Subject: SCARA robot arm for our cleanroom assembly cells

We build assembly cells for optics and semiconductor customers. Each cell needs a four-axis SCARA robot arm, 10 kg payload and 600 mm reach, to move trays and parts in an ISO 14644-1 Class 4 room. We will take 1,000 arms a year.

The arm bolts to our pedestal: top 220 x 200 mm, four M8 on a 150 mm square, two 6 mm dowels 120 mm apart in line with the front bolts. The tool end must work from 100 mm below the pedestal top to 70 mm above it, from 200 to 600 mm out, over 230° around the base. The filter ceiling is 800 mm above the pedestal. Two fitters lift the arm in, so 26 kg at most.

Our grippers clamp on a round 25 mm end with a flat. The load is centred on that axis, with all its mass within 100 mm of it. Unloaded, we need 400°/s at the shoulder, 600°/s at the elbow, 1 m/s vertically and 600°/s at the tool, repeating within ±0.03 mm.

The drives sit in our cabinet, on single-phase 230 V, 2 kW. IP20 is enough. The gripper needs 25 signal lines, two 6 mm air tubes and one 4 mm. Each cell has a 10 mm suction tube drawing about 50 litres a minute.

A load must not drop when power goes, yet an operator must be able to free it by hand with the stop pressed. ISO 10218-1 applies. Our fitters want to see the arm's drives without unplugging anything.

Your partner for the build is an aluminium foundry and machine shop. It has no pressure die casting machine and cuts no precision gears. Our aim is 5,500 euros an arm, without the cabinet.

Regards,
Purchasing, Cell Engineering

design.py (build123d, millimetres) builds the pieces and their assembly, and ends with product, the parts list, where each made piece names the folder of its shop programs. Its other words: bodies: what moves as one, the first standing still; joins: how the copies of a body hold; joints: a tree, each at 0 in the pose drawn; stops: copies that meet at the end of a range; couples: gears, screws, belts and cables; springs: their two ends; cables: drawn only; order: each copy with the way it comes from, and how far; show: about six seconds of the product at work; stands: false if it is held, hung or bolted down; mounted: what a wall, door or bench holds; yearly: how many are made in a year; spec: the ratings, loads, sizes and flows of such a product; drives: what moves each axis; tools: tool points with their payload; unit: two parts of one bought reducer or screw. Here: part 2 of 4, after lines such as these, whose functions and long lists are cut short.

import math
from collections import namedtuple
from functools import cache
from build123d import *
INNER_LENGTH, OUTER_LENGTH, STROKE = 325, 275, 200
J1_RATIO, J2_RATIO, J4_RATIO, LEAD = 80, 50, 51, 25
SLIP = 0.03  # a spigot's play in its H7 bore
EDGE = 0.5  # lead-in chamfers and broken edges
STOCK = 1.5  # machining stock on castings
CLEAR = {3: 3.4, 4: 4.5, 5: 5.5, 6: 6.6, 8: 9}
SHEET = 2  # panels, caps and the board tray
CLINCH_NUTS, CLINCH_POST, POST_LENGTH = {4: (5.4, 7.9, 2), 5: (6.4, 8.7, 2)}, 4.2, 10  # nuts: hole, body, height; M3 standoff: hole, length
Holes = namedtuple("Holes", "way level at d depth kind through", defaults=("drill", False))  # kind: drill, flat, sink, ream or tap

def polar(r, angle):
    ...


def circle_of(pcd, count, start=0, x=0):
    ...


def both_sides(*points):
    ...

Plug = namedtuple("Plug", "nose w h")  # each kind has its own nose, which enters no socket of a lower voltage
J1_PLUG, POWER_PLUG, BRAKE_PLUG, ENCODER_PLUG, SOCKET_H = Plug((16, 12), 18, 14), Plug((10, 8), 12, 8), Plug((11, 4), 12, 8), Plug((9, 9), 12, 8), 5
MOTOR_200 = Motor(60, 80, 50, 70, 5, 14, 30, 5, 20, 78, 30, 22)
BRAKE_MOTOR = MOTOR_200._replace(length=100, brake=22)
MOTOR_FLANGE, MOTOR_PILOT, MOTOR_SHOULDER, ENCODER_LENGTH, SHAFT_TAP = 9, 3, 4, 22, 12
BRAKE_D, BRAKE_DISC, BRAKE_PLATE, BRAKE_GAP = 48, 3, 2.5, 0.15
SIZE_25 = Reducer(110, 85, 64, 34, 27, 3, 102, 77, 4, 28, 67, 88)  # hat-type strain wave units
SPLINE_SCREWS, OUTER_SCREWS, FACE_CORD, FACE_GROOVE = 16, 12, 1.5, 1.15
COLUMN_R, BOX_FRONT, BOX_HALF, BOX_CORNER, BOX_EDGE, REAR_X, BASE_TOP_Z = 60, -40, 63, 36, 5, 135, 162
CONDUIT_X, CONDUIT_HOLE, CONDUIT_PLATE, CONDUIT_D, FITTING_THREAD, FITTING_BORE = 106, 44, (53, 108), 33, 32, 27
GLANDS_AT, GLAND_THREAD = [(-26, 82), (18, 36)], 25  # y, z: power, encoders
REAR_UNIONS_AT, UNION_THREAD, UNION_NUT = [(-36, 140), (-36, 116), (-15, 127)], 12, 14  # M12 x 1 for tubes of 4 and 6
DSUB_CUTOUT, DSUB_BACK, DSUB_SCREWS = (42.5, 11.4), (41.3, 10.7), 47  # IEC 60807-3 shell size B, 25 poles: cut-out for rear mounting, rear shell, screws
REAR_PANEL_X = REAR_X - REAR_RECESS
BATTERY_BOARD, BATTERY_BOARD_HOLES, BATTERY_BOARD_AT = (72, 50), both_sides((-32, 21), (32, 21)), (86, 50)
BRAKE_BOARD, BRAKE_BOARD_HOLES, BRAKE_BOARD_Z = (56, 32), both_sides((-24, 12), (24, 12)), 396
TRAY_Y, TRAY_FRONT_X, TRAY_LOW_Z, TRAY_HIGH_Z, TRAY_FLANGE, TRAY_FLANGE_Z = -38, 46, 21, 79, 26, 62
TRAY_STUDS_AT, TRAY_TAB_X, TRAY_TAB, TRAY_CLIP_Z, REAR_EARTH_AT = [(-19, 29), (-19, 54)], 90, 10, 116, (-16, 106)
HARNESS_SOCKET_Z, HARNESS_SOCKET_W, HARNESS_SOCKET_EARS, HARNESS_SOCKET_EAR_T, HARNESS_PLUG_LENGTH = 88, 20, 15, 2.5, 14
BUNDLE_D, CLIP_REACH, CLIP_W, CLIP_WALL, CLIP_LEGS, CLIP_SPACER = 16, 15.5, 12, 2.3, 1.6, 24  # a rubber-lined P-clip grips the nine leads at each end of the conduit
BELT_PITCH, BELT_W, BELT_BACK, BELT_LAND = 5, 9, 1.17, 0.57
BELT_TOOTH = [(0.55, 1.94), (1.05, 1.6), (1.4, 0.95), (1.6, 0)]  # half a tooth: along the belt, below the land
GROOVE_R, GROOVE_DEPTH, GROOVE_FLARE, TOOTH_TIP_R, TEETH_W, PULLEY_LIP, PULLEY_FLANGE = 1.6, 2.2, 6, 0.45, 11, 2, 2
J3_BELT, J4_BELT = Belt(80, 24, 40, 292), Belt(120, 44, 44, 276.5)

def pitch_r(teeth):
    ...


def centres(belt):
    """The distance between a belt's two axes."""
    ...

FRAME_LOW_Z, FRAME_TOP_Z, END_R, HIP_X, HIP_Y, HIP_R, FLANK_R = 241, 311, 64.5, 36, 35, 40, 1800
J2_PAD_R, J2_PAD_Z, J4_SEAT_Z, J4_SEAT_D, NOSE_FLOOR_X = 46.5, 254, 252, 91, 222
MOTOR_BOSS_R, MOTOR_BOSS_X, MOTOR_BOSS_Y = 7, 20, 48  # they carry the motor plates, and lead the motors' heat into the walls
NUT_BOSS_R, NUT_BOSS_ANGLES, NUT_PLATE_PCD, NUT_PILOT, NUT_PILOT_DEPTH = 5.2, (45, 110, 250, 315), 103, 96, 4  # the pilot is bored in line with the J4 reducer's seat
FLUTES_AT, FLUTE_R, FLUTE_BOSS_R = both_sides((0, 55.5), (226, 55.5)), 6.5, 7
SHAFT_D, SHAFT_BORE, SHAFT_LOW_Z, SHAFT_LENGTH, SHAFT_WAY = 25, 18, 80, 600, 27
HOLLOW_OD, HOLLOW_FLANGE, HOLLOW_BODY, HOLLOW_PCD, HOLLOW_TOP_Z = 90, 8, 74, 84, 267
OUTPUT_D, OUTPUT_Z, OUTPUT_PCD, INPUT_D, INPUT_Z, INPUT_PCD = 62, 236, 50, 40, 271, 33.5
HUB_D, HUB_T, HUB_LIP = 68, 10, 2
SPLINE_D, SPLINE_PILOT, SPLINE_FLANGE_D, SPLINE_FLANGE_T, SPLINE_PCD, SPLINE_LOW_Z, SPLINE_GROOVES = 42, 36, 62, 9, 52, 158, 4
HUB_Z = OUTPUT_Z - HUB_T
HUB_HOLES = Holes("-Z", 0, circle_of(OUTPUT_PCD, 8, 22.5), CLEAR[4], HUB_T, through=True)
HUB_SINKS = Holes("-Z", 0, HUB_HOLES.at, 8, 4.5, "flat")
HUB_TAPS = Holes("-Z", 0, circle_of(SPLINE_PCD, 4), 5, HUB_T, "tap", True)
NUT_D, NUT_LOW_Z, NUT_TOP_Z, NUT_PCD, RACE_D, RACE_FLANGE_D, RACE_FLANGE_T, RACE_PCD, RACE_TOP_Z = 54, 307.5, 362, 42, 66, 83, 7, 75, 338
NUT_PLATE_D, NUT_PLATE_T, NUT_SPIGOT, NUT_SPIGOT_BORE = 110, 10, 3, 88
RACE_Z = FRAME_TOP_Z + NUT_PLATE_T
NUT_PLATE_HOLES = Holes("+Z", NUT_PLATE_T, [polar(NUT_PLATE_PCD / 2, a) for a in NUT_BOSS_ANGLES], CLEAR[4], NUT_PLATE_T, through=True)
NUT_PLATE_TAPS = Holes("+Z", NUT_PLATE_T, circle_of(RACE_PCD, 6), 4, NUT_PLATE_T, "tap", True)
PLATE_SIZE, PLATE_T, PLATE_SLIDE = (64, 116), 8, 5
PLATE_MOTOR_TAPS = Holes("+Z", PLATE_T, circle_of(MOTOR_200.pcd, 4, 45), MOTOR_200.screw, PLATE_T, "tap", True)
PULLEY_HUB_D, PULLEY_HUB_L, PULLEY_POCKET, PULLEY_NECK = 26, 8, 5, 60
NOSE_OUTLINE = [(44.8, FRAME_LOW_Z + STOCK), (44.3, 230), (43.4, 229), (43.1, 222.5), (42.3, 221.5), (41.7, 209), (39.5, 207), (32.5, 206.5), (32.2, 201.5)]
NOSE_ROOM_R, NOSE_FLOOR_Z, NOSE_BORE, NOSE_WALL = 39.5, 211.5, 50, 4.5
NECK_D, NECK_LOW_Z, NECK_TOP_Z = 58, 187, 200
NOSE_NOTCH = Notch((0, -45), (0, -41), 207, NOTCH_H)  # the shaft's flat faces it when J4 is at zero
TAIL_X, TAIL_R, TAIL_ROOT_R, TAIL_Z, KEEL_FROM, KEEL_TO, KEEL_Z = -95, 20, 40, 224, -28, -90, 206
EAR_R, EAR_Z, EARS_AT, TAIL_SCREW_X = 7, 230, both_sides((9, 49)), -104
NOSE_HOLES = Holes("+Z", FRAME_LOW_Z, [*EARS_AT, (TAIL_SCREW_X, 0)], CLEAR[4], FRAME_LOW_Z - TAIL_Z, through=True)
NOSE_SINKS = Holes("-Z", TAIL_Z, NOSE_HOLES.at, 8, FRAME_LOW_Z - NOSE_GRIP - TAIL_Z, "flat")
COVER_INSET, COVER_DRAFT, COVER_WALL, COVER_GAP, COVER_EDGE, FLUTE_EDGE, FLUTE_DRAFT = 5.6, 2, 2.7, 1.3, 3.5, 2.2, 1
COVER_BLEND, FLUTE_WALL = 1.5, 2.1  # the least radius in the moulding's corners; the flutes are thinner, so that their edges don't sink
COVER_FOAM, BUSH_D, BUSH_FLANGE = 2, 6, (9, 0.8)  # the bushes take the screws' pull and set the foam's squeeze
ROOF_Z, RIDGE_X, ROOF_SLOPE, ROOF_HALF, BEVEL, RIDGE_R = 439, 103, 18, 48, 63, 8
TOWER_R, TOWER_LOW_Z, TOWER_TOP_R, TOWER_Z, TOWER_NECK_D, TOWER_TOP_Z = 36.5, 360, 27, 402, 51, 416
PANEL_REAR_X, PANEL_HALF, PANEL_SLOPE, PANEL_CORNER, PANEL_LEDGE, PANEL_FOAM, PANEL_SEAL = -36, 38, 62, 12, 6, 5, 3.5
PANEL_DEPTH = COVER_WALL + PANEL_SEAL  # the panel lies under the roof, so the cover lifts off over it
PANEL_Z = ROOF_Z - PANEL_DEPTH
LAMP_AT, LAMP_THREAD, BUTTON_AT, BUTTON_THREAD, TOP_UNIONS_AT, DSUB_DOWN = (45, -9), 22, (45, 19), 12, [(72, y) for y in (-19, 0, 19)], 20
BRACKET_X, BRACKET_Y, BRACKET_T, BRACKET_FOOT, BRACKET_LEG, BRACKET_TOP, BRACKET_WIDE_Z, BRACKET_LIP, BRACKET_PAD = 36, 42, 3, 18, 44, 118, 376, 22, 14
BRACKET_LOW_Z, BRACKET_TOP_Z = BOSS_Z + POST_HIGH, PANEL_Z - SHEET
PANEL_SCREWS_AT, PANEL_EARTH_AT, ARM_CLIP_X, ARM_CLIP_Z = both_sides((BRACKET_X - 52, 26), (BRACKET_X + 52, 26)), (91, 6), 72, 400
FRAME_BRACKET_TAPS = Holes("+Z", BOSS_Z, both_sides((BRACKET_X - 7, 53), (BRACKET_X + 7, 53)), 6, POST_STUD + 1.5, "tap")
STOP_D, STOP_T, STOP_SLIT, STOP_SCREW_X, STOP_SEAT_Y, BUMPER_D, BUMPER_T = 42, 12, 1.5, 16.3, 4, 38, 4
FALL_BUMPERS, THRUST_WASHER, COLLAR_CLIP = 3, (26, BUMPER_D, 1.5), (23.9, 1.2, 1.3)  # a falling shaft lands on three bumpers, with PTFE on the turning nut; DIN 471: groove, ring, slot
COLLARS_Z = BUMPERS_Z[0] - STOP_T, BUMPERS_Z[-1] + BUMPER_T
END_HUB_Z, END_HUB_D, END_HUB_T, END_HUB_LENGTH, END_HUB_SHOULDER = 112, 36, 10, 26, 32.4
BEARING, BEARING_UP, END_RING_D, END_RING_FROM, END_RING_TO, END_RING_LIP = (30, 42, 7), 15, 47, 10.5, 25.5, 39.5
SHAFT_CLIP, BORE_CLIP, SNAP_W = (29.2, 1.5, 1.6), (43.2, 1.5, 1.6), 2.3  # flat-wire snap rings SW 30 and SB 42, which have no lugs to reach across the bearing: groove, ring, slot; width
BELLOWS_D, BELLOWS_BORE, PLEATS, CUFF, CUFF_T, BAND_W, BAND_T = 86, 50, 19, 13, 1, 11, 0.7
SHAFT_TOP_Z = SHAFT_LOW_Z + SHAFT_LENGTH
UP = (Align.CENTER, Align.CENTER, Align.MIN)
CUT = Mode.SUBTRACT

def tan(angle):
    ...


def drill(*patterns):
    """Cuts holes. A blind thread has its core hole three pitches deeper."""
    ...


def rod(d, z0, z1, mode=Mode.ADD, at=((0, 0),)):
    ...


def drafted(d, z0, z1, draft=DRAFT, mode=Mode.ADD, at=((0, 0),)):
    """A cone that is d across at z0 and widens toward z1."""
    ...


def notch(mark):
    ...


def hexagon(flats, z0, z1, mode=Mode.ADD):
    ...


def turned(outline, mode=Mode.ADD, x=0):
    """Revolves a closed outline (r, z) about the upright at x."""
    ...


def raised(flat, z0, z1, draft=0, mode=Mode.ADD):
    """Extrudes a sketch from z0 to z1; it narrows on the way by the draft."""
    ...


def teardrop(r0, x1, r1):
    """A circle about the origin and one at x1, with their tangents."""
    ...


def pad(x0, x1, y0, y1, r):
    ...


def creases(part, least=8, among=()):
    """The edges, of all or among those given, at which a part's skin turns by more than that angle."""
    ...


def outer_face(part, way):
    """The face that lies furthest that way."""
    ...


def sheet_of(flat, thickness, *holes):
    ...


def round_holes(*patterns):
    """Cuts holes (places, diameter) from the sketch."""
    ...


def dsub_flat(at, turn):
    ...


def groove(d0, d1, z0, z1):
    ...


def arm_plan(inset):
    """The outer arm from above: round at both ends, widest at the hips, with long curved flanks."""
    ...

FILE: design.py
@cache
def nose_casting():
    """The nose housing as cast, parted at its top. Its hollow tail leads the lower bellows' air past the reducer."""
    top, slope = FRAME_LOW_Z + STOCK, math.degrees(math.atan((TAIL_Z - KEEL_Z) / (KEEL_FROM - KEEL_TO)))
    keel = Plane((KEEL_FROM, 0, KEEL_Z), z_dir=(*polar(1, 90 - slope)[:1], 0, polar(1, 90 - slope)[1]))
    with BuildPart() as wedge:
        raised(teardrop(TAIL_ROOT_R - 3, KEEL_TO + 8, TAIL_R - 4), TAIL_Z + 1, KEEL_Z + 1.5, 4)
        split(bisect_by=keel)
    with BuildPart() as duct:
        raised(teardrop(TAIL_ROOT_R - 2.5 - NOSE_WALL, KEEL_TO + 12, TAIL_R - 2 - NOSE_WALL), top, NOSE_FLOOR_Z + 1, 3)
        split(bisect_by=keel.offset(NOSE_WALL))
    with BuildPart() as nose:
        turned([(0, top), *NOSE_OUTLINE, (NECK_D / 2 + STOCK, NECK_TOP_Z), (NECK_D / 2 + 1, NECK_LOW_Z), (0, NECK_LOW_Z)])
        raised(teardrop(TAIL_ROOT_R, TAIL_X, TAIL_R), top, TAIL_Z, 2)
        add(wedge.part)
        drafted(2 * EAR_R - 1, EAR_Z, top, 3, at=EARS_AT)
        turned([(0, top), (NOSE_ROOM_R, top), (NOSE_ROOM_R - 1.5, NOSE_FLOOR_Z + 3), (NOSE_ROOM_R - 4.5, NOSE_FLOOR_Z), (NOSE_BORE / 2 + 1, NOSE_FLOOR_Z), (NOSE_BORE / 2, NECK_LOW_Z), (0, NECK_LOW_Z)], CUT)
        add(duct.part, mode=CUT)
    return nose.part


def make_nose_housing():
    with BuildPart() as nose:
        add(nose_casting())
        split(bisect_by=Plane.XY.offset(FRAME_LOW_Z), keep=Keep.BOTTOM)
        groove(NECK_D, NECK_D + 10, NECK_LOW_Z, NECK_TOP_Z)  # seat of the bellows' cuff
        notch(NOSE_NOTCH)
        drill(NOSE_HOLES, NOSE_SINKS)
    return nose.part


# ======== Cover ========
def under_roof(depth, radius, bevelled=False):
    """All that lies at least depth under the roof and, if bevelled, under its shoulders."""
    top = Plane.XY.offset(ROOF_Z)
    slope = Pos(RIDGE_X, 0, ROOF_Z) * Rot(0, ROOF_SLOPE, 0)
    planes = [top, Plane(slope)]
    for side in (-1, 1) if bevelled else ():
        planes += [Plane((RIDGE_X, side * ROOF_HALF, ROOF_Z), z_dir=(tan(fall), side * tan(BEVEL), 1)) for fall in (0, ROOF_SLOPE)]
    with BuildPart() as block:
        with Locations((OUTER_LENGTH / 2, 0, FRAME_LOW_Z)):
            Box(OUTER_LENGTH + 2 * END_R, 2 * (HIP_Y + HIP_R), ROOF_Z, align=UP)
        for plane in planes:
            split(bisect_by=plane.offset(-depth), keep=Keep.BOTTOM)
        creases = [e for e in block.edges() if sum(abs(p.to_local_coords(e.center()).Z + depth) < 0.01 for p in planes) == 2]
        fillet(creases, radius)
    return block.part


def cover_body(depth):
    """The cover's outside, or the room that lies depth inside it."""
    low = FRAME_TOP_Z + COVER_GAP
    with BuildPart() as body:
        raised(arm_plan(COVER_INSET + depth), low, ROOF_Z + 1, COVER_DRAFT)
        add(under_roof(depth, RIDGE_R - depth, True), mode=Mode.INTERSECT)
        walls = [f for f in body.faces() if abs(f.bounding_box().min.Z - low) < 0.01]
        tops = [e for f in body.faces() if f not in walls for e in f.edges()]
        fillet([e for f in walls for e in f.edges() if e in tops], max(COVER_EDGE - depth, COVER_BLEND))
        turned([(0, TOWER_LOW_Z), (TOWER_R - depth, TOWER_LOW_Z), (TOWER_TOP_R - depth, TOWER_Z - depth / 2), (TOWER_NECK_D / 2 + 0.1 - depth, TOWER_Z + 1 - depth / 2),
                (TOWER_NECK_D / 2 - 0.1 - depth, TOWER_TOP_Z), (0, TOWER_TOP_Z)], x=OUTER_LENGTH)
        fillet(body.edges().filter_by(GeomType.ELLIPSE).filter_by(lambda e: e.is_closed), COVER_BLEND + depth)  # the tower's foot
        fillet([e for e in creases(body.part) if TOWER_LOW_Z < e.center().Z < TOWER_TOP_Z - 1], COVER_BLEND)  # its shoulder
        for x, y in FLUTES_AT:
            with BuildSketch(mode=Mode.PRIVATE) as flute:
                SlotCenterPoint((x, y + math.copysign(15, y)), (x, y), 2 * (FLUTE_R + min(depth, FLUTE_WALL) + (ROOF_Z - low) * tan(FLUTE_DRAFT)))
            with BuildPart(mode=CUT) as hollow:
                raised(flute.sketch, ROOF_Z + 1, low + COVER_WALL - depth, FLUTE_DRAFT)
                if not depth:  # the screw's seat
                    fillet(outer_face(hollow.part, "-Z").edges(), COVER_BLEND)
        fillet([e for e in creases(body.part) if e.center().Z > low + 1 and not e.is_closed], max(FLUTE_EDGE - depth, COVER_BLEND))  # the flutes' edges
    return body.part


PANEL_RIDGE_X = RIDGE_X - PANEL_DEPTH * tan(ROOF_SLOPE / 2)


def panel_plan(inset):
    return pad(PANEL_REAR_X + inset, PANEL_RIDGE_X + polar(PANEL_SLOPE, ROOF_SLOPE)[0] - inset, inset - PANEL_HALF, PANEL_HALF - inset, PANEL_CORNER - inset)


@cache
def cover_parts():
    """The cover's outside and its room, as the mould's two halves form them."""
    with BuildPart() as room:
        add(cover_body(COVER_WALL))
        raised(panel_plan(PANEL_LEDGE - 0.5), ROOF_Z - 30, ROOF_Z + 1, 1)  # window over the user panel
        drafted(BUSH_D + 0.6, FRAME_TOP_Z + COVER_GAP + COVER_WALL, FRAME_TOP_Z, 1, at=FLUTES_AT)
    return cover_body(0), room.part


def make_arm_cover():
    outside, room = cover_parts()
    with BuildPart() as cover:
        add(outside)
        add(room, mode=CUT)
    return cover.part


def cover_gasket_flat():
    with BuildSketch() as flat:
        add(arm_plan(COVER_INSET))
        add(arm_plan(COVER_INSET + 3.2), mode=CUT)
        with Locations(*FLUTES_AT):
            Circle(FLUTE_BOSS_R)
        add(arm_plan(COVER_INSET - 1), mode=Mode.INTERSECT)
        round_holes((FLUTES_AT, BUSH_D + 0.6))
    return flat.sketch


def make_cover_gasket():
    return sheet_of(cover_gasket_flat(), COVER_FOAM)


def bent_strip(points, plane, width, thickness=SHEET):
    """Sheet along a centre line, with an inside radius of one thickness."""
    with BuildSketch(plane) as section:
        with BuildLine():
            FilletPolyline(*points, radius=1.5 * thickness)
        trace(line_width=thickness)
    extrude(section.sketch, width / 2, both=True)


SLOPE = Pos(PANEL_RIDGE_X, 0, PANEL_Z) * Rot(0, ROOF_SLOPE, 0)  # on the panel's slope, at its ridge
PANEL_HOLES = [([(0, 0)], FITTING_THREAD + 0.4), ([LAMP_AT], LAMP_THREAD + 0.4), ([BUTTON_AT], BUTTON_THREAD + 0.4), (TOP_UNIONS_AT, UNION_THREAD + 0.4), (PANEL_SCREWS_AT, CLEAR[5])]
PANEL_STUD_HOLE = Holes("+Z", PANEL_Z, [PANEL_EARTH_AT], 4, SHEET, through=True)


def make_user_panel():
    ridge, end = (PANEL_RIDGE_X - SHEET / 2 * tan(ROOF_SLOPE / 2), PANEL_Z - SHEET / 2), (SLOPE * Pos(PANEL_SLOPE, 0, -SHEET / 2)).position
    with BuildPart() as panel:
        bent_strip([(PANEL_REAR_X, ridge[1]), ridge, (end.X, end.Z)], Plane.XZ, 2 * PANEL_HALF)
        fillet([e for e in panel.edges() if abs(e.length - SHEET) < 0.01 and abs(e.center().X - PANEL_RIDGE_X) > 10], PANEL_CORNER)
        for places, d in PANEL_HOLES:
            rod(d, PANEL_Z - SHEET, PANEL_Z, CUT, places)
        extrude(dsub_flat((DSUB_DOWN, 0), 90).moved(SLOPE), -SHEET, mode=CUT)
        drill(PANEL_STUD_HOLE)
    return panel.part


def make_panel_seal():
    with BuildPart() as seal:
        raised(panel_plan(0.5), ROOF_Z - 30, ROOF_Z + 1)
        raised(panel_plan(PANEL_LEDGE - 0.5), ROOF_Z - 30, ROOF_Z + 1, mode=CUT)
        add(under_roof(PANEL_DEPTH, 2 * SHEET), mode=CUT)
        add(under_roof(PANEL_DEPTH - PANEL_FOAM, RIDGE_R), mode=Mode.INTERSECT)
    return seal.part


BRACKET_FOOT_HOLES = Holes("+Z", BRACKET_LOW_Z + BRACKET_T, [(x - BRACKET_X, y) for x, y in FRAME_BRACKET_TAPS.at if y > 0], CLEAR[6], BRACKET_T, through=True)
BRACKET_NUT_HOLES = Holes("+Z", BRACKET_TOP_Z, [(x - BRACKET_X, y) for x, y in PANEL_SCREWS_AT if y > 0], CLINCH_NUTS[4][0], BRACKET_T, through=True)
BRACKET_POST_HOLES, BRACKET_STUD_HOLES, BRACKET_CLIP_HOLE = (Holes("+Y", BRACKET_Y, places, d, BRACKET_T, through=True) for places, d in (
    ([(x, BRAKE_BOARD_Z + z) for x, z in BRAKE_BOARD_HOLES], CLINCH_POST), ([(x, 345) for x in (-9, 9)], 4), ([(BRACKET_X - ARM_CLIP_X, ARM_CLIP_Z)], CLINCH_NUTS[5][0])))
BRACKET_HOLES = BRACKET_FOOT_HOLES, BRACKET_NUT_HOLES, BRACKET_POST_HOLES, BRACKET_STUD_HOLES, BRACKET_CLIP_HOLE
BRACKET_FLARE, BRACKET_NOTCH = 40, (92, 7.5)


def make_harness_bracket():
    """Carries the user panel and the conduit's pull past the cover, into the frame"""
    y, low, high = BRACKET_Y - BRACKET_T / 2, BRACKET_LOW_Z + BRACKET_T / 2, BRACKET_TOP_Z - BRACKET_T / 2
    with BuildPart() as bracket:
        bent_strip([(BRACKET_Y + BRACKET_FOOT, low), (y, low), (y, high), (BRACKET_Y - BRACKET_LIP, high)], Plane.YZ, BRACKET_TOP, BRACKET_T)
        with BuildSketch(Plane.XZ):
            side = [(BRACKET_LEG / 2, BRACKET_LOW_Z), (BRACKET_LEG / 2, BRACKET_WIDE_Z - BRACKET_FLARE), (BRACKET_TOP / 2, BRACKET_WIDE_Z), (BRACKET_TOP / 2, BRACKET_TOP_Z)]
            Polygon(*side, *[(-x, z) for x, z in side[::-1]], align=None)
        extrude(amount=-2 * BRACKET_Y, mode=Mode.INTERSECT)
        with Locations((0, BRACKET_Y - BRACKET_LIP, high)):  # room for the panel's fittings
            Box(BRACKET_NOTCH[0], 2 * BRACKET_NOTCH[1], BRACKET_T, mode=CUT)
        drill(*BRACKET_HOLES)
    return bracket.part


TRAY_POST_HOLES = Holes("+Y", TRAY_Y, [(BATTERY_BOARD_AT[0] + x, BATTERY_BOARD_AT[1] + z) for x, z in BATTERY_BOARD_HOLES], CLINCH_POST, SHEET, through=True)
TRAY_CLIP_HOLE = Holes("+Y", TRAY_Y, [(TRAY_TAB_X, TRAY_CLIP_Z)], CLINCH_NUTS[5][0], SHEET, through=True)
TRAY_SOCKET_HOLES = Holes("+Y", TRAY_Y, [(TRAY_TAB_X, HARNESS_SOCKET_Z + side * HARNESS_SOCKET_EARS) for side in (-1, 1)], CLINCH_NUTS[4][0], SHEET, through=True)
TRAY_STUD_HOLES = Holes("+X", REAR_PANEL_X, TRAY_STUDS_AT, CLEAR[4], SHEET, through=True)
TRAY_HOLES = TRAY_POST_HOLES, TRAY_CLIP_HOLE, TRAY_SOCKET_HOLES, TRAY_STUD_HOLES


def tray_outline(end):
    """The tray from the side, with its flange reaching to x = end."""
    x, z, step = TRAY_TAB_X, TRAY_CLIP_Z, REAR_PANEL_X - 8
    return [(TRAY_FRONT_X, TRAY_LOW_Z), (end, TRAY_LOW_Z), (end, TRAY_FLANGE_Z), (step, TRAY_FLANGE_Z), (step, TRAY_HIGH_Z), (x + TRAY_TAB, TRAY_HIGH_Z),
            (x + TRAY_TAB, z + TRAY_TAB), (x - TRAY_TAB, z + TRAY_TAB), (TRAY_FRONT_X, TRAY_HIGH_Z)]


def make_board_tray():
    """Brings the battery board and the harness's socket out with the rear panel"""
    x, y = REAR_PANEL_X - SHEET / 2, TRAY_Y - SHEET / 2
    with BuildPart() as tray:
        bent_strip([(TRAY_FRONT_X, y), (x, y), (x, TRAY_Y + TRAY_FLANGE)], Plane.XY, 2 * BASE_TOP_Z)
        with BuildSketch(Plane.XZ):
            Polygon(*tray_outline(REAR_PANEL_X), align=None)
        extrude(amount=BOX_HALF, mode=Mode.INTERSECT)
        drill(*TRAY_HOLES)
    return tray.part


# ======== J3 and J4: hub, plates, pulleys ========
HUB_OUTLINE = [(SPLINE_PILOT / 2, 0, EDGE), (HUB_D / 2, 0, EDGE), (HUB_D / 2, HUB_T + HUB_LIP, EDGE), (OUTPUT_D / 2, HUB_T + HUB_LIP, EDGE), (OUTPUT_D / 2, HUB_T), (SPLINE_PILOT / 2, HUB_T, EDGE)]
NUT_PLATE_OUTLINE = [(RACE_D / 2, 0, EDGE), (NUT_SPIGOT_BORE / 2, 0), (NUT_SPIGOT_BORE / 2, -NUT_SPIGOT, EDGE), ((NUT_PILOT - SLIP) / 2, -NUT_SPIGOT, EDGE), ((NUT_PILOT - SLIP) / 2, 0),
                     (NUT_PLATE_D / 2, 0, EDGE), (NUT_PLATE_D / 2, NUT_PLATE_T, EDGE), (RACE_D / 2, NUT_PLATE_T, EDGE)]


def make_spline_hub():
    with BuildPart() as hub:
        turned(HUB_OUTLINE)
        drill(HUB_HOLES, HUB_SINKS, HUB_TAPS)
    return hub.part


def make_nut_plate():
    with BuildPart() as plate:
        turned(NUT_PLATE_OUTLINE)
        drill(NUT_PLATE_HOLES, NUT_PLATE_TAPS)
    return plate.part


def motor_plate_flat():
    with BuildSketch() as flat:
        RectangleRounded(*PLATE_SIZE, 5)
        Circle(MOTOR_200.pilot / 2 + 0.15, mode=CUT)
        with GridLocations(2 * MOTOR_BOSS_X, 2 * MOTOR_BOSS_Y, 2, 2):  # the plate slides to tension the belt
            SlotCenterToCenter(PLATE_SLIDE, CLEAR[6], mode=CUT)
    return flat.sketch


def make_motor_plate():
    return sheet_of(motor_plate_flat(), PLATE_T, PLATE_MOTOR_TAPS)


def tip_r(teeth):
    return round(pitch_r(teeth) - BELT_LAND, 2)


def root_r(teeth):
    """To the centre of a groove's round bottom."""
    return tip_r(teeth) - GROOVE_DEPTH + GROOVE_R


def cut_teeth(teeth, z0, z1):
    """HTD 5M grooves with flared flanks and rounded tips, the first one on +x."""
    flared = teardrop(GROOVE_R, BELT_PITCH, GROOVE_R + polar(BELT_PITCH, GROOVE_FLARE)[1])
    with BuildSketch() as wheel:
        Circle(tip_r(teeth))
        with PolarLocations(root_r(teeth), teeth):
            add(flared, mode=CUT)
        fillet([v for v in wheel.vertices() if math.hypot(v.X, v.Y) > tip_r(teeth) - 0.01], TOOTH_TIP_R)
    with BuildSketch(Plane.XY.offset(z0)) as waste:
        Circle(tip_r(teeth) + 1)
        add(wheel.sketch, mode=CUT)
    extrude(waste.sketch, z1 - z0, mode=CUT)


# Each pulley has its teeth from z = 0 to TEETH_W and one flange; the two on a belt have theirs on opposite sides.
def teeth_z(belt):
    return belt.z - TEETH_W / 2


R_INPUT, R_NUT, R_J3, R_J4 = tip_r(J4_BELT.driven_teeth), tip_r(J3_BELT.driven_teeth), tip_r(J3_BELT.motor_teeth), tip_r(J4_BELT.motor_teeth)
INPUT_PULLEY_OUTLINE = [(SHAFT_WAY / 2, 0), (INPUT_D / 2, 0), (INPUT_D / 2, -3, EDGE), (R_INPUT + PULLEY_LIP, -3, 0.3), (R_INPUT + PULLEY_LIP, 0, 0.3), (R_INPUT, 0), (R_INPUT, TEETH_W),
                        (24, TEETH_W, EDGE), (24, TEETH_W - PULLEY_POCKET), (SHAFT_WAY / 2, TEETH_W - PULLEY_POCKET)]
INPUT_PULLEY_HOLES = Holes("+Z", TEETH_W - PULLEY_POCKET, circle_of(INPUT_PCD, 6), CLEAR[3], TEETH_W - PULLEY_POCKET, through=True)
NUT_SEAT = NUT_LOW_Z - teeth_z(J3_BELT)
FLANGE_TOP = TEETH_W + PULLEY_FLANGE
NUT_PULLEY_OUTLINE = [(SHAFT_WAY / 2, PULLEY_POCKET), (26, PULLEY_POCKET), (26, 0, EDGE), (R_NUT, 0), (R_NUT, TEETH_W), (R_NUT + PULLEY_LIP, TEETH_W, 0.3), (R_NUT + PULLEY_LIP, FLANGE_TOP, 0.3),
                      (PULLEY_NECK / 2, FLANGE_TOP), (PULLEY_NECK / 2, NUT_SEAT + 2, EDGE), (NUT_D / 2, NUT_SEAT + 2, EDGE), (NUT_D / 2, NUT_SEAT), (SHAFT_WAY / 2, NUT_SEAT)]
NUT_PULLEY_HOLES = Holes("-Z", PULLEY_POCKET, circle_of(NUT_PCD, 6), CLEAR[4], NUT_SEAT - PULLEY_POCKET, through=True)
MOTOR_BORE = MOTOR_200.shaft
J4_PULLEY_OUTLINE = [(MOTOR_BORE / 2, -PULLEY_HUB_L, EDGE), (PULLEY_HUB_D / 2, -PULLEY_HUB_L, EDGE), (PULLEY_HUB_D / 2, 0), (R_J4, 0), (R_J4, TEETH_W), (R_J4 + PULLEY_LIP, TEETH_W, 0.3),
                     (R_J4 + PULLEY_LIP, FLANGE_TOP, 0.3), (MOTOR_BORE / 2, FLANGE_TOP, EDGE)]
J4_PULLEY_TAPS = tuple(Holes(way, PULLEY_HUB_D / 2, [(0, -PULLEY_HUB_L / 2)], 4, (PULLEY_HUB_D - MOTOR_BORE) / 2 + 0.5, "tap", True) for way in ("+X", "+Y"))
KEYWAY_DEPTH = {5: 2.3, 6: 2.8}  # DIN 6885, in the hub
J3_HUB_END = -PULLEY_FLANGE - PULLEY_HUB_L
J3_PULLEY_OUTLINE = [(MOTOR_BORE / 2, J3_HUB_END, EDGE), (PULLEY_HUB_D / 2, J3_HUB_END, EDGE), (PULLEY_HUB_D / 2, -PULLEY_FLANGE), (R_J3 + PULLEY_LIP, -PULLEY_FLANGE, 0.3), (R_J3 + PULLEY_LIP, 0, 0.3),
                     (R_J3, 0), (R_J3, TEETH_W), (MOTOR_BORE / 2, TEETH_W, EDGE)]
J3_PULLEY_TAPS = tuple(taps._replace(at=[(0, J3_HUB_END + PULLEY_HUB_L / 2)]) for taps in J4_PULLEY_TAPS)


def make_reducer_pulley():
    with BuildPart() as pulley:
        turned(INPUT_PULLEY_OUTLINE)
        cut_teeth(J4_BELT.driven_teeth, 0, TEETH_W)
        drill(INPUT_PULLEY_HOLES)
    return pulley.part


def make_nut_pulley():
    with BuildPart() as pulley:
        turned(NUT_PULLEY_OUTLINE)
        cut_teeth(J3_BELT.driven_teeth, 0, TEETH_W)
        drill(NUT_PULLEY_HOLES)
    return pulley.part


def hub_keyway(motor, z0, z1):
    with Locations((0, 0, z0)):
        Box(motor.shaft / 2 + KEYWAY_DEPTH[motor.key], motor.key, z1 - z0, align=(Align.MIN, Align.CENTER, Align.MIN), mode=CUT)


def make_j4_motor_pulley():
    with BuildPart() as pulley:
        turned(J4_PULLEY_OUTLINE)
        cut_teeth(J4_BELT.motor_teeth, 0, TEETH_W)
        hub_keyway(MOTOR_200, -PULLEY_HUB_L, FLANGE_TOP)
        drill(*J4_PULLEY_TAPS)
    return pulley.part


def key_bar(width, length, x0, x1, z, mode=Mode.ADD):
    """A round-ended key or its seat, standing along z on the +x side of a shaft."""
    with BuildSketch(Plane.YZ.offset(x0)) as flat:
        with Locations((0, z)):
            SlotOverall(length, width, rotation=90)
    extrude(flat.sketch, x1 - x0, mode=mode)


def make_j3_motor_pulley():
    with BuildPart() as pulley:
        turned(J3_PULLEY_OUTLINE)
        cut_teeth(J3_BELT.motor_teeth, 0, TEETH_W)
        hub_keyway(BRAKE_MOTOR, J3_HUB_END, TEETH_W)
        drill(*J3_PULLEY_TAPS)
    return pulley.part


# ======== Shaft fittings ========
STOP_OUTLINE = [(SHAFT_D / 2, 0, EDGE), (STOP_D / 2, 0, EDGE), (STOP_D / 2, STOP_T, EDGE), (SHAFT_D / 2, STOP_T, EDGE)]
STOP_TAP = Holes("+Y", -STOP_SLIT / 2, [(STOP_SCREW_X, STOP_T / 2)], 4, STOP_D / 2, "tap", True)
STOP_HOLE = Holes("+Y", STOP_SEAT_Y, STOP_TAP.at, CLEAR[4], STOP_SEAT_Y)
STOP_POCKET = 7.6


def make_stroke_collar():
    with BuildPart() as collar:
        turned(STOP_OUTLINE)
        Box(STOP_D, STOP_SLIT, STOP_T, align=(Align.MIN, Align.CENTER, Align.MIN), mode=CUT)
        with BuildSketch(Plane.XZ.offset(-STOP_SEAT_Y)):  # room for the screw's head
            SlotCenterPoint((STOP_D / 2, STOP_T / 2), STOP_TAP.at[0], STOP_POCKET)
        extrude(amount=-STOP_D / 2, mode=CUT)
        drill(STOP_HOLE, STOP_TAP)
    return collar.part


def bumper_flat():
    with BuildSketch() as flat:
        Circle(BUMPER_D / 2)
        Circle(SHAFT_D / 2 - 0.4, mode=CUT)
    return flat.sketch


def make_bumper():
    return sheet_of(bumper_flat(), BUMPER_T)


CLIP_UP = BEARING_UP + BEARING[2]
END_HUB_OUTLINE = [(SHAFT_D / 2, 0, EDGE), (END_HUB_D / 2, 0, EDGE), (END_HUB_D / 2, END_HUB_T, 0.3), (END_HUB_SHOULDER / 2, END_HUB_T), (END_HUB_SHOULDER / 2, BEARING_UP),
                   (BEARING[0] / 2, BEARING_UP), (BEARING[0] / 2, END_HUB_LENGTH, EDGE), (SHAFT_D / 2, END_HUB_LENGTH, EDGE)]
END_HUB_TAPS = tuple(Holes(way, END_HUB_D / 2, [(0, END_HUB_T / 2)], 4, (END_HUB_D - SHAFT_D) / 2 + 0.3, "tap", True) for way in ("+X", "+Y"))
END_HUB_GROOVE = SHAFT_CLIP[0], BEARING[0] + 1, CLIP_UP, CLIP_UP + SHAFT_CLIP[2]
END_RING_OUTLINE = [(BEARING[1] / 2, END_RING_FROM, EDGE), (END_RING_D / 2, END_RING_FROM, EDGE), (END_RING_D / 2, END_RING_TO, EDGE), (END_RING_LIP / 2, END_RING_TO, 0.3), (END_RING_LIP / 2, CLIP_UP), (BEARING[1] / 2, CLIP_UP)]
END_RING_GROOVE = BEARING[1] - 1, BORE_CLIP[0], BEARING_UP - BORE_CLIP[2], BEARING_UP


def make_bellows_hub():
    with BuildPart() as hub:
        turned(END_HUB_OUTLINE)
        groove(*END_HUB_GROOVE)
        drill(*END_HUB_TAPS)
    return hub.part


def make_bellows_ring():
    """Holds the bellows' end still while the shaft turns inside it."""
    with BuildPart() as ring:
        turned(END_RING_OUTLINE)
        groove(*END_RING_GROOVE)
    return ring.part


# ======== Bought units ========
RUN = 0.1  # between the fixed and the moving parts of a unit


def tube(bore, d, z0, z1):
    with BuildPart() as piece:
        rod(d, z0, z1)
        rod(bore, z0, z1, CUT)
    return piece.part


def lathed(outline, *holes):
    with BuildPart() as piece:
        turned(outline)
        drill(*holes)
    return piece.part


# AC servo motors; the flange's face is z = 0 and the shaft points to +z
def motor_section(motor, relieved):
    with BuildSketch() as section:
        Rectangle(motor.frame, motor.frame)
        Circle(motor.across / 2, mode=Mode.INTERSECT)
        with PolarLocations(motor.pcd / 2, 4, 45):
            if relieved:
                with Locations((10, 0)):
                    SlotCenterToCenter(20, 2 * motor.screw, mode=CUT)
            else:
                Circle(CLEAR[motor.screw] / 2, mode=CUT)
    return section.sketch


def stator_span(motor):
    middle = (ENCODER_LENGTH + motor.brake - motor.length - MOTOR_FLANGE) / 2
    return middle - motor.magnet_length / 2, middle + motor.magnet_length / 2


def sockets(motor):
    """The plug and the height of each socket; the encoder's is on its cap."""
    back = ENCODER_LENGTH - motor.length
    return {"power": (motor.plug, back + motor.brake + motor.plug.w / 2 + 3), "brake": (BRAKE_PLUG, back + 9), "encoder": (ENCODER_PLUG, 9 - motor.length)}


def socket(motor, name):
    plug, z = sockets(motor)[name]
    with Locations((motor.frame / 2 - 8, 0, z)):
        Box(8 + SOCKET_H, plug.w + 2, plug.w + 2, align=(Align.MIN, Align.CENTER, Align.CENTER))
    with BuildSketch(Plane.YZ.offset(motor.frame / 2 + SOCKET_H)) as mouth:
        with Locations((0, z)):
            Trapezoid(*plug.nose, 75)
    extrude(mouth.sketch, -SOCKET_H, mode=CUT)


def motor_case(motor):
    back, (low, high) = ENCODER_LENGTH - motor.length, stator_span(motor)
    with BuildPart() as case:
        extrude(motor_section(motor, False), -MOTOR_FLANGE, dir=(0, 0, 1))
        extrude(motor_section(motor, True), back, dir=(0, 0, 1))
        turned([(0, 0), (motor.pilot / 2 - 0.01, 0), (motor.pilot / 2 - 0.01, MOTOR_PILOT, EDGE), (0, MOTOR_PILOT)])
        socket(motor, "power")
        if motor.brake:
            socket(motor, "brake")
            rod(BRAKE_D, BRAKE_LOW, BRAKE_FACE, CUT)
        rod(motor.frame - 7, low - 5, high + 5, CUT)
        rod(motor.shaft + 4 + RUN, high, MOTOR_PILOT, CUT)
        rod(10 + RUN, back, low, CUT)
    return case.part

def motor_stator(motor):
    low, high = stator_span(motor)
    r0, r1 = motor.magnet / 2 + 0.5, motor.frame / 2 - 3.5
    return lathed([(r0, low), (r0 + 1.5, low), (r0 + 1.5, low - 4, 1.5), (r1 - 2, low - 4, 1.5), (r1 - 2, low), (r1, low), (r1, high), (r1 - 2, high), (r1 - 2, high + 4, 1.5), (r0 + 1.5, high + 4, 1.5), (r0 + 1.5, high), (r0, high)])


def shaft_tap(motor):
    return Holes("+Z", motor.shaft_length, [(0, 0)], 5, SHAFT_TAP, "tap")


def key_z(motor):
    return motor.shaft_length - 2 - motor.key_length / 2


def key_floor(motor):
    return motor.shaft / 2 + KEYWAY_DEPTH[motor.key] - 0.3 - motor.key


def motor_rotor(motor):
    low, high = stator_span(motor)
    r, end = motor.shaft / 2 - 0.005, 12 - motor.length
    with BuildPart() as rotor:
        turned([(0, end), (14, end), (14, end + 1.5), (5, end + 1.5), (5, low), (motor.magnet / 2, low), (motor.magnet / 2, high), (r + 2, high), (r + 2, MOTOR_SHOULDER), (r, MOTOR_SHOULDER),
                (r, motor.shaft_length, EDGE), (0, motor.shaft_length)])
        key_bar(motor.key, motor.key_length, key_floor(motor), motor.shaft, key_z(motor), CUT)
        drill(shaft_tap(motor))
    return rotor.part


def motor_encoder(motor):
    back = ENCODER_LENGTH - motor.length
    with BuildPart() as cap:
        turned([(0, -motor.length), (motor.frame / 2 - 3, -motor.length, 2), (motor.frame / 2 - 3, back), (0, back)])
        socket(motor, "encoder")
        rod(32, 11 - motor.length, back, CUT)
    return cap.part


# The J3 motor's own brake: springs press the armature and the disc against the case's ground face
BRAKE_LOW = ENCODER_LENGTH - BRAKE_MOTOR.length + 2
BRAKE_FACE = BRAKE_LOW + BRAKE_MOTOR.brake


def make_brake_coil():
    return tube(16, BRAKE_D, BRAKE_LOW, BRAKE_FACE - BRAKE_DISC - BRAKE_PLATE - BRAKE_GAP)


def make_brake_armature():
    return tube(16, BRAKE_D, BRAKE_FACE - BRAKE_DISC - BRAKE_PLATE, BRAKE_FACE - BRAKE_DISC)


def make_brake_disc():  # on a spline of the rotor
    return tube(10, BRAKE_D - 6, BRAKE_FACE - BRAKE_DISC, BRAKE_FACE)


def plug_of(size):
    with BuildPart() as plug:
        with BuildSketch(Plane.YZ):
            Trapezoid(*[side + 0.04 for side in size.nose], 75)  # its seal grips in the socket
        extrude(amount=-SOCKET_H + 0.5)
        Box(size.h, size.w, size.w, align=(Align.MIN, Align.CENTER, Align.CENTER))
        chamfer(plug.faces().sort_by(Axis.X)[-1].edges(), 1)
    return plug.part


HARNESS_PLUG = Plug((16, 15), HARNESS_SOCKET_W - 2, HARNESS_PLUG_LENGTH)


def make_harness_socket():
    """Its ears lie on z = 0, and its mouth looks along +x"""
    with BuildPart() as socket_:
        Box(HARNESS_SOCKET_W, HARNESS_SOCKET_W, HARNESS_SOCKET_W, align=UP)
        with BuildSketch():
            SlotCenterToCenter(2 * HARNESS_SOCKET_EARS, 9, rotation=90)
            round_holes((both_sides((0, HARNESS_SOCKET_EARS)), CLEAR[4]))
        extrude(amount=HARNESS_SOCKET_EAR_T)
        with BuildSketch(Plane.YZ.offset(HARNESS_SOCKET_W / 2)):
            with Locations((0, HARNESS_SOCKET_W / 2)):
                Trapezoid(*HARNESS_PLUG.nose, 75)
        extrude(amount=-SOCKET_H, mode=CUT)
    return socket_.part


def parallel_key(width, length):  # DIN 6885 A
    with BuildPart() as key:
        key_bar(width, length, 0, width, 0)
    return key.part


# Hat-type strain wave units; the circular spline's face is z = 0
def race(size):
    """The crossed rollers' square section: its middle and half its diagonal."""
    return size.spline_d / 2 + RUN, (size.outer_from + size.spline_length + 3) / 2, 3.5


def rollers_outline(size, play):  # the rollers as one ring
    r, z, half = race(size)
    return [(r - half - play, z), (r, z - half - play), (r + half + play, z), (r, z + half + play)]


def spline_taps(size):
    return Holes("-Z", 0, circle_of(size.spline_pcd, SPLINE_SCREWS), size.screw, 9, "tap")


def outer_holes(size):
    return Holes("+Z", size.length, circle_of(size.outer_pcd, OUTER_SCREWS, 15), *((size.screw, 14, "tap") if size is SIZE_25 else (CLEAR[size.screw], size.length)))


def circular_spline(size):
    with BuildPart() as spline:
        turned([(size.teeth_d / 2 + RUN, 0), (size.spline_d / 2 - 0.01, 0, EDGE), (size.spline_d / 2 - 0.01, size.spline_length), (size.teeth_d / 2 + 1, size.spline_length), (size.teeth_d / 2 + 1, 12), (size.teeth_d / 2 + RUN, 12)])
        turned(rollers_outline(size, 0), CUT)
        groove(size.spline_seal - 0.3, size.spline_seal + 2 * FACE_CORD + 0.7, 0, FACE_GROOVE)
        drill(spline_taps(size))
    return spline.part


def flexspline(size):
    """The flexspline, with the outer ring of the crossed roller bearing on its brim."""
    r, brim = size.teeth_d / 2, size.length - 2.5
    with BuildPart() as hat:
        turned([(r - 0.8, 1), (r, 1), (r, brim), (size.spline_d / 2 + 2 * RUN, brim), (size.spline_d / 2 + 2 * RUN, size.outer_from), (size.od / 2 - 0.01, size.outer_from, EDGE), (size.od / 2 - 0.01, size.length, EDGE),
                (size.arm_seal / 2 - 2, size.length), (size.arm_seal / 2 - 2, brim + 0.8), (r - 0.8, brim + 0.8)])
        turned(rollers_outline(size, RUN), CUT)
        groove(size.arm_seal - 0.3, size.arm_seal + 2 * FACE_CORD + 0.7, size.length - FACE_GROOVE, size.length)
        drill(outer_holes(size))
    return hat.part


def generator_span(motor, motor_face):
    return motor_face + MOTOR_SHOULDER, motor_face + motor.shaft_length + 1


def wave_generator(size, motor, motor_face):
    low, high = generator_span(motor, motor_face)
    r, hub = size.teeth_d / 2 - 0.8 - RUN, size.hub / 2
    with BuildPart() as generator:
        turned([(motor.shaft / 2, low, EDGE), (hub, low, EDGE), (hub, 4), (r - 7, 4), (r - 7, 2), (r, 2, EDGE), (r, 10, EDGE), (r - 7, 10), (r - 7, 8), (hub, 8), (hub, high), (motor.shaft / 2, high)])
        hub_keyway(motor, low, high)
    return generator.part


# Hollow strain wave unit of J4, at its height in the arm
OUTPUT_TAPS = Holes("-Z", OUTPUT_Z, HUB_HOLES.at, 4, 8, "tap")
INPUT_TAPS = Holes("+Z", INPUT_Z, INPUT_PULLEY_HOLES.at, 3, 7.5, "tap")


def make_hollow_housing():
    body, flange, r = HOLLOW_BODY / 2 - 0.01, J4_SEAT_Z + HOLLOW_FLANGE, OUTPUT_D / 2 + RUN
    return lathed([(r, OUTPUT_Z + 3), (body, OUTPUT_Z + 3, EDGE), (body, J4_SEAT_Z), (HOLLOW_OD / 2, J4_SEAT_Z, EDGE), (HOLLOW_OD / 2, flange, EDGE), (body - 1, flange), (body - 1, HOLLOW_TOP_Z, 1),
                   (INPUT_D / 2 + RUN, HOLLOW_TOP_Z), (INPUT_D / 2 + RUN, flange + RUN), (r, flange + RUN), (r, J4_SEAT_Z - 1), (r + 3, J4_SEAT_Z - 4), (r, J4_SEAT_Z - 7)],
                  Holes("+Z", flange, circle_of(HOLLOW_PCD, OUTER_SCREWS), CLEAR[3], HOLLOW_FLANGE))


def make_hollow_output():
    r, top = OUTPUT_D / 2 - 0.01, J4_SEAT_Z + HOLLOW_FLANGE
    return lathed([(INPUT_D / 2 - 3 + RUN, OUTPUT_Z), (r, OUTPUT_Z, EDGE), (r, J4_SEAT_Z - 7), (r + 3, J4_SEAT_Z - 4), (r, J4_SEAT_Z - 1), (r, top), (INPUT_D / 2 + 6 + RUN, top), (INPUT_D / 2 + 6 + RUN, J4_SEAT_Z - RUN),
                   (INPUT_D / 2 - 3 + RUN, J4_SEAT_Z - RUN)], OUTPUT_TAPS)


def make_hollow_input():
    r, top = INPUT_D / 2 - 0.01, J4_SEAT_Z + HOLLOW_FLANGE
    return lathed([(SHAFT_WAY / 2, OUTPUT_Z + 1), (r - 3, OUTPUT_Z + 1), (r - 3, J4_SEAT_Z), (r + 6, J4_SEAT_Z), (r + 6, top), (r, top), (r, INPUT_Z, EDGE), (SHAFT_WAY / 2, INPUT_Z)], INPUT_TAPS)


# Ball screw spline, at its height in the arm
BALL_TRACK, TRACK_R, THREAD_FROM, THREAD_TURNS, TOOL_FLAT = 3, SHAFT_D / 2 + 0.5, 300, 11, (24, 20, 8)
TRACKS_AT = circle_of(2 * TRACK_R, SPLINE_GROOVES, 45)


def make_shaft():
    with BuildPart() as shaft:
        turned([(SHAFT_BORE / 2, SHAFT_LOW_Z, EDGE), (SHAFT_D / 2 - 0.005, SHAFT_LOW_Z, EDGE), (SHAFT_D / 2 - 0.005, SHAFT_TOP_Z, EDGE), (SHAFT_BORE / 2, SHAFT_TOP_Z, EDGE)])
        rod(BALL_TRACK, SHAFT_LOW_Z, SHAFT_TOP_Z, CUT, TRACKS_AT)
        with BuildSketch(Plane.XZ):  # the screw's ball track
            with Locations((TRACK_R, THREAD_FROM)):
                Circle(BALL_TRACK / 2)
        turn = sweep(path=Edge.make_helix(LEAD, LEAD, TRACK_R, (0, 0, THREAD_FROM)), is_frenet=True, mode=Mode.PRIVATE)
        for k in range(THREAD_TURNS):
            add(turn.moved(Pos(0, 0, k * LEAD)), mode=CUT)
        for z in (COLLARS_Z[0] - COLLAR_CLIP[2], COLLARS_Z[1] + STOP_T):  # circlips back the stroke collars
            groove(COLLAR_CLIP[0], SHAFT_D + 1, z, z + COLLAR_CLIP[2])
        with Locations((0, SHAFT_D / 2 - TOOL_FLAT[0], SHAFT_LOW_Z + TOOL_FLAT[2])):  # flat for the tool's clamp, on the far side
            Box(SHAFT_D, 2, TOOL_FLAT[1], align=(Align.CENTER, Align.MAX, Align.MIN), mode=CUT)
    return shaft.part


SPLINE_SEAT_Z = HUB_Z - SPLINE_FLANGE_T
SPLINE_HOLES = Holes("-Z", SPLINE_SEAT_Z, HUB_TAPS.at, CLEAR[5], SPLINE_FLANGE_T)
SPLINE_SINKS = Holes("-Z", SPLINE_SEAT_Z, HUB_TAPS.at, 9.5, 5.4, "flat")
NUT_TAPS = Holes("-Z", NUT_LOW_Z, NUT_PULLEY_HOLES.at, 4, 11, "tap")
RACE_HOLES = Holes("+Z", RACE_Z + RACE_FLANGE_T, NUT_PLATE_TAPS.at, CLEAR[4], RACE_FLANGE_T)


def make_spline_nut():
    r = SHAFT_D / 2 + 0.03
    with BuildPart() as nut:
        turned([(r, SPLINE_LOW_Z, EDGE), (SPLINE_D / 2, SPLINE_LOW_Z, EDGE), (SPLINE_D / 2, SPLINE_SEAT_Z), (SPLINE_FLANGE_D / 2, SPLINE_SEAT_Z), (SPLINE_FLANGE_D / 2, HUB_Z), (SPLINE_PILOT / 2 - 0.01, HUB_Z),
                (SPLINE_PILOT / 2 - 0.01, HUB_Z + 3, EDGE), (r, HUB_Z + 3, EDGE)])
        rod(BALL_TRACK - 0.06, SPLINE_LOW_Z + 6, HUB_Z - 3, at=TRACKS_AT)  # rows of balls
        drill(SPLINE_HOLES, SPLINE_SINKS)
    return nut.part


def make_screw_nut():
    r, low, high = NUT_D / 2 - 0.01, FRAME_TOP_Z + 6, RACE_TOP_Z - 5
    return lathed([(SHAFT_D / 2 + 0.05, NUT_LOW_Z, EDGE), (r, NUT_LOW_Z, EDGE), (r, low - 2), (r + 2, low), (r, low + 2), (r, high - 2), (r + 2, high), (r, high + 2), (r, RACE_TOP_Z + 1), (21, RACE_TOP_Z + 1),
                   (21, NUT_TOP_Z, 1), (SHAFT_D / 2 + 0.05, NUT_TOP_Z, EDGE)], NUT_TAPS)


def make_screw_nut_race():
    r, out, low, high = NUT_D / 2 + RUN / 2, RACE_D / 2 - 0.01, FRAME_TOP_Z + 6, RACE_TOP_Z - 5
    return lathed([(r, FRAME_TOP_Z + 1), (out, FRAME_TOP_Z + 1, EDGE), (out, RACE_Z), (RACE_FLANGE_D / 2, RACE_Z), (RACE_FLANGE_D / 2, RACE_HOLES.level, EDGE), (out, RACE_HOLES.level), (out, RACE_TOP_Z, EDGE), (r, RACE_TOP_Z),
                   (r, high + 2), (r + 2, high), (r, high - 2), (r, low + 2), (r + 2, low), (r, low - 2)], RACE_HOLES)


def belt_point(belt, s, h=0):
    """The point s along the pitch line, clockwise from the top of the motor's pulley, and h outside it."""
    r1, r2, span = pitch_r(belt.motor_teeth), pitch_r(belt.driven_teeth), centres(belt)
    a = math.asin((r1 - r2) / span)
    run, wrap = span * math.cos(a), r2 * (math.pi - 2 * a)
    if s < run:
        return (r1 + h) * math.sin(a) + s * math.cos(a), (r1 + h) * math.cos(a) - s * math.sin(a)
    if s < run + wrap:
        u, v = polar(r2 + h, 90 - math.degrees(a + (s - run) / r2))
        return span + u, v
    s -= run + wrap
    if s < run:
        return span + (r2 + h) * math.sin(a) - s * math.cos(a), -(r2 + h) * math.cos(a) - s * math.sin(a)
    return polar(r1 + h, math.degrees(a - (s - run) / r1) - 90)


def mesh_angles(belt):
    """How far the motor's and the driven pulley are turned, so that their grooves take the belt's teeth."""
    teeth = [belt_point(belt, (k + 0.5) * BELT_PITCH) for k in range(belt.teeth)]
    (x1, y1), (x2, y2) = min(teeth), max(teeth)
    return math.degrees(math.atan2(y1, x1)) % (360 / belt.motor_teeth), math.degrees(math.atan2(y2, x2 - centres(belt)))


def timing_belt(belt):
    half = [(u, -BELT_LAND - depth) for u, depth in BELT_TOOTH]
    inside = [belt_point(belt, (k + 0.5) * BELT_PITCH + u, h) for k in range(belt.teeth) for u, h in [(-u, h) for u, h in half[::-1]] + half]
    with BuildPart() as loop:
        with BuildSketch():
            add(teardrop(pitch_r(belt.motor_teeth) + BELT_BACK, centres(belt), pitch_r(belt.driven_teeth) + BELT_BACK))
            Polygon(*inside[::-1], align=None, mode=CUT)
        extrude(amount=BELT_W / 2, both=True)
    return loop.part


def bellows(span, low_cuff, high_cuff, fold, crown=0):
    """The pleats between two cuffs; fold is the wall's width across a crease, crown the rise of the upper end wall."""
    (z0, z1), crest, root = span, BELLOWS_D / 2, BELLOWS_BORE / 2
    step = (z1 - crown - z0 - 2 * CUFF_T) / (2 * PLEATS)
    outside = [(root + fold if k % 2 else crest, z0 + CUFF_T + k * step) for k in range(2 * PLEATS + 1)]
    a, b = low_cuff / 2, high_cuff / 2
    return lathed([(a, z0), (crest - 0.5, z0), *outside, (crest - 0.5, z1 - crown), (b + 2 * CUFF_T, z1), (b, z1), (b, z1 - CUFF_T), *[(r - fold, z) for r, z in outside[::-1]], (a, z0 + CUFF_T)])


def cuff(d):
    return tube(d - 0.2, d + 2 * CUFF_T, -CUFF / 2, CUFF / 2)  # stretched onto its seat


def band_clamp(d):
    """Worm-drive clamp, drawn tight on a cuff; its screw lies on +x."""
    r = d / 2 + CUFF_T
    with BuildPart() as clamp:
        rod(2 * (r + BAND_T), -BAND_W / 2, BAND_W / 2)
        with Locations((r - 2, 0, 0)):
            Box(13, 15, BAND_W, align=(Align.MIN, Align.CENTER, Align.CENTER))
        fillet(clamp.faces().sort_by(Axis.X)[-1].edges().filter_by(Axis.Y), 2.5)
        with BuildSketch(Plane.XZ.offset(7.5)):
            with Locations((r + 6, 0)):
                RegularPolygon(3.5, 6, major_radius=False)
        extrude(amount=5)
        rod(2 * r - 0.2, -BAND_W, BAND_W, CUT)
    return clamp.part


def circlip(groove_d, thickness, width, gap, lug=0):
    """On a shaft for a positive width, in a bore for a negative one; DIN 471 has lugs, a flat-wire snap ring none"""
    r = groove_d / 2
    with BuildPart() as clip:
        with BuildSketch():
            Circle(max(r, r + width))
            Circle(min(r, r + width), mode=CUT)
            if lug:
                with Locations(*[(side * (gap / 2 + 2), -math.sqrt((r + lug / 2) ** 2 - (gap / 2 + 2) ** 2)) for side in (-1, 1)]):
                    Circle(lug / 2 - 0.1)
                    Circle(1, mode=CUT)
            Rectangle(gap, groove_d, align=(Align.CENTER, Align.MAX), mode=CUT)
        extrude(amount=thickness)
    return clip.part


def bearing_ring(bore, d):  # 6806
    with BuildPart() as ring:
        add(tube(bore, d, 0, BEARING[2]))
        with Locations((0, 0, BEARING[2] / 2)):
            Torus((BEARING[0] + BEARING[1]) / 4, 1.55, mode=CUT)
    return ring.part


def make_bearing_balls():  # balls and cage as one ring
    with BuildPart() as balls:
        with Locations((0, 0, BEARING[2] / 2)):
            Torus((BEARING[0] + BEARING[1]) / 4, 1.5)
    return balls.part


def o_ring(bore, cord):
    with BuildPart() as ring:
        Torus((bore + cord) / 2, cord / 2)
    return ring.part


SCREW_HEADS = {3: (5.5, 2.5), 4: (7, 3), 5: (8.5, 4), 6: (10, 5), 8: (13, 6)}  # ISO 4762: head, key
BUTTON_HEADS = {3: (5.7, 1.65, 2), 4: (7.6, 2.2, 2.5), 5: (9.5, 2.75, 3)}  # ISO 7380: head, height, key


def shank(d, length):
    return [(0, -length), (d / 2, -length, 0.12 * d), (d / 2, 0)]


@cache
def cap_screw(d, length):
    head, key = SCREW_HEADS[d]
    with BuildPart() as screw:
        turned([*shank(d, length), (head / 2, 0), (head / 2, d, 0.08 * d), (0, d)])
        hexagon(key, 0.45 * d, d, CUT)
    return screw.part


@cache
def button_screw(d, length):
    head, high, key = BUTTON_HEADS[d]
    with BuildPart() as screw:
        turned([*shank(d, length), (head / 2, 0), (head / 2, 0.15 * high), (0.455 * head, 0.4 * high), (0.36 * head, 0.75 * high), (0.22 * head, high), (0, high)])
        hexagon(key, 0.4 * high, high, CUT)
    return screw.part


TOOTHED_WASHER = 8, 0.8


def make_earth_screw():  # M4 x 10, with a captive toothed washer whose teeth are left off
    d, thick = TOOTHED_WASHER
    with BuildPart() as screw:
        rod(d, 0, thick)
        with Locations((0, 0, thick)):
            add(button_screw(4, 10))
    return screw.part


def make_countersunk_screw():  # ISO 10642 M3 x 8
    with BuildPart() as screw:
        turned([*shank(3, 8)[:2], (1.5, -1.86), (3.36, 0), (0, 0)])
        hexagon(2, -1.3, 0, CUT)
    return screw.part


@cache
def set_screw(length):  # ISO 4026 M4
    with BuildPart() as screw:
        turned([*shank(4, length), (0, 0)])
        hexagon(2, -2, 0, CUT)
    return screw.part


def standoff_tap(d, length):
    return Holes("+Z", length, [(0, 0)], d, min(2 * d + 1, length - 1), "tap", True)


def standoff(d, flats, length, stud):
    with BuildPart() as post:
        hexagon(flats, 0, length)
        turned([*shank(d, stud), (0, 0)])
        drill(standoff_tap(d, length))
    return post.part


def stop_spacer(size):
    return tube(size.screw + 0.3, SCREW_HEADS[size.screw][0], 0, size.spacer)


def stop_sleeve(size):
    r = SCREW_HEADS[size.screw][0] / 2 - 0.25  # stretched over the screw's head
    return lathed([(r, 0, EDGE), (size.d / 2, 0), (size.d / 2, size.high, 0.8), (r, size.high)])


NYLOC = {3: (5.5, 2.4, 4), 4: (7, 3.2, 5), 5: (8, 4.7, 6.2)}  # ISO 10511: flats, hexagon, over all


@cache
def nyloc_nut(d):
    flats, hexagon_high, high = NYLOC[d]
    with BuildPart() as nut:
        hexagon(flats, 0, hexagon_high)
        turned([(0, 0), (0.47 * flats, 0), (0.47 * flats, high, EDGE), (0, high)])
        rod(d, 0, high, CUT)
    return nut.part


def clinch_stud(d, length):  # its head lies flush in the sheet's far face, z = 0
    return lathed([(0, 0), (d / 2, 0), (d / 2, length, 0.12 * d), (0, length)])


def clinch_nut(d):
    hole, body, high = CLINCH_NUTS[d]
    return lathed([(d / 2, -0.9), (hole / 2, -0.9), (hole / 2, 0), (body / 2, 0), (body / 2, high), (d / 2, high)])


def make_cover_bush():
    r, high, (flange, thick) = 2.15, COVER_GAP + COVER_WALL, BUSH_FLANGE
    return lathed([(r, 0), (BUSH_D / 2, 0, 0.3), (BUSH_D / 2, high), (flange / 2, high), (flange / 2, high + thick), (r, high + thick)])


def make_harness_clip():
    """Its legs lie on z = 0 about their screw, and the bundle runs along y"""
    r = BUNDLE_D / 2 + CLIP_WALL
    with BuildPart() as clip:
        with BuildSketch(Plane.XZ):
            with Locations((-CLIP_W / 2, 0)):
                Rectangle(CLIP_REACH + CLIP_W / 2, CLIP_LEGS, align=(Align.MIN, Align.MIN))
            with Locations((CLIP_REACH, r)):
                Circle(r - 0.05)
                Circle(BUNDLE_D / 2, mode=CUT)
        extrude(amount=CLIP_W / 2, both=True)
        rod(5.3, 0, CLIP_LEGS, CUT)
    return clip.part


def lock_nut(thread, flats, high):
    """Behind a panel whose outer face is z = 0"""
    with BuildPart() as nut:
        hexagon(flats, -SHEET - high, -SHEET)
        rod(thread, -SHEET - high, -SHEET, CUT)
    return nut.part


GLAND_HIGH, GLAND_BORE, UNION_HIGH, TOOL_UNION_HIGH, UNION_DEEP, LAMP_DEEP, BUTTON_DEEP, DSUB_DEEP = 35, 17, 13, 17, 16, 18, 18, 12


def make_cable_gland():  # M25 x 1.5
    with BuildPart() as gland:
        hexagon(30, 0, 12)
        hexagon(28, 19, GLAND_HIGH)
        turned([(0, 0), (17, 0), (17, 12, 1.5), (15.8, 12), (15.8, 19), (16, 19), (16, GLAND_HIGH - 7), (14.5, GLAND_HIGH - 3), (11, GLAND_HIGH), (0, GLAND_HIGH)], Mode.INTERSECT)
        rod(GLAND_THREAD, -9, GLAND_HIGH - 5)
        rod(28, 13.5, 17.5)
        rod(GLAND_BORE, -9, GLAND_HIGH, CUT)
    return gland.part


def gland_insert(oversize, d):
    """Grips and seals a cable under the gland's cap"""
    return tube(d, GLAND_BORE + oversize, GLAND_HIGH - 14, GLAND_HIGH - 1)


def bulkhead_union(thread, tube_d, high=UNION_HIGH):
    with BuildPart() as union:
        hexagon(thread + 2, 0, 5)
        turned([(0, -UNION_DEEP), (thread / 2, -UNION_DEEP, EDGE), (thread / 2, high - 3), (thread / 2 - 2, high - 3), (thread / 2 - 2, high - 2),
                (thread / 2, high - 2), (thread / 2, high, EDGE), (0, high)])
        rod(tube_d + 0.2, -UNION_DEEP, high, CUT)
    return union.part


DSUB_TAPS, DSUB_FACE, JACK_HIGH, JACK_STUD = Holes("+Z", -SHEET, [(-DSUB_SCREWS / 2, 0), (DSUB_SCREWS / 2, 0)], 3, 4, "tap", True), 6 - SHEET, 4.3, 6


def dsub_shell(grow=0):
    with BuildSketch() as shell:
        Trapezoid(38.5 + 2 * grow, 8 + 2 * grow, 80)
        fillet(shell.vertices(), 2 + grow)
    return shell.sketch
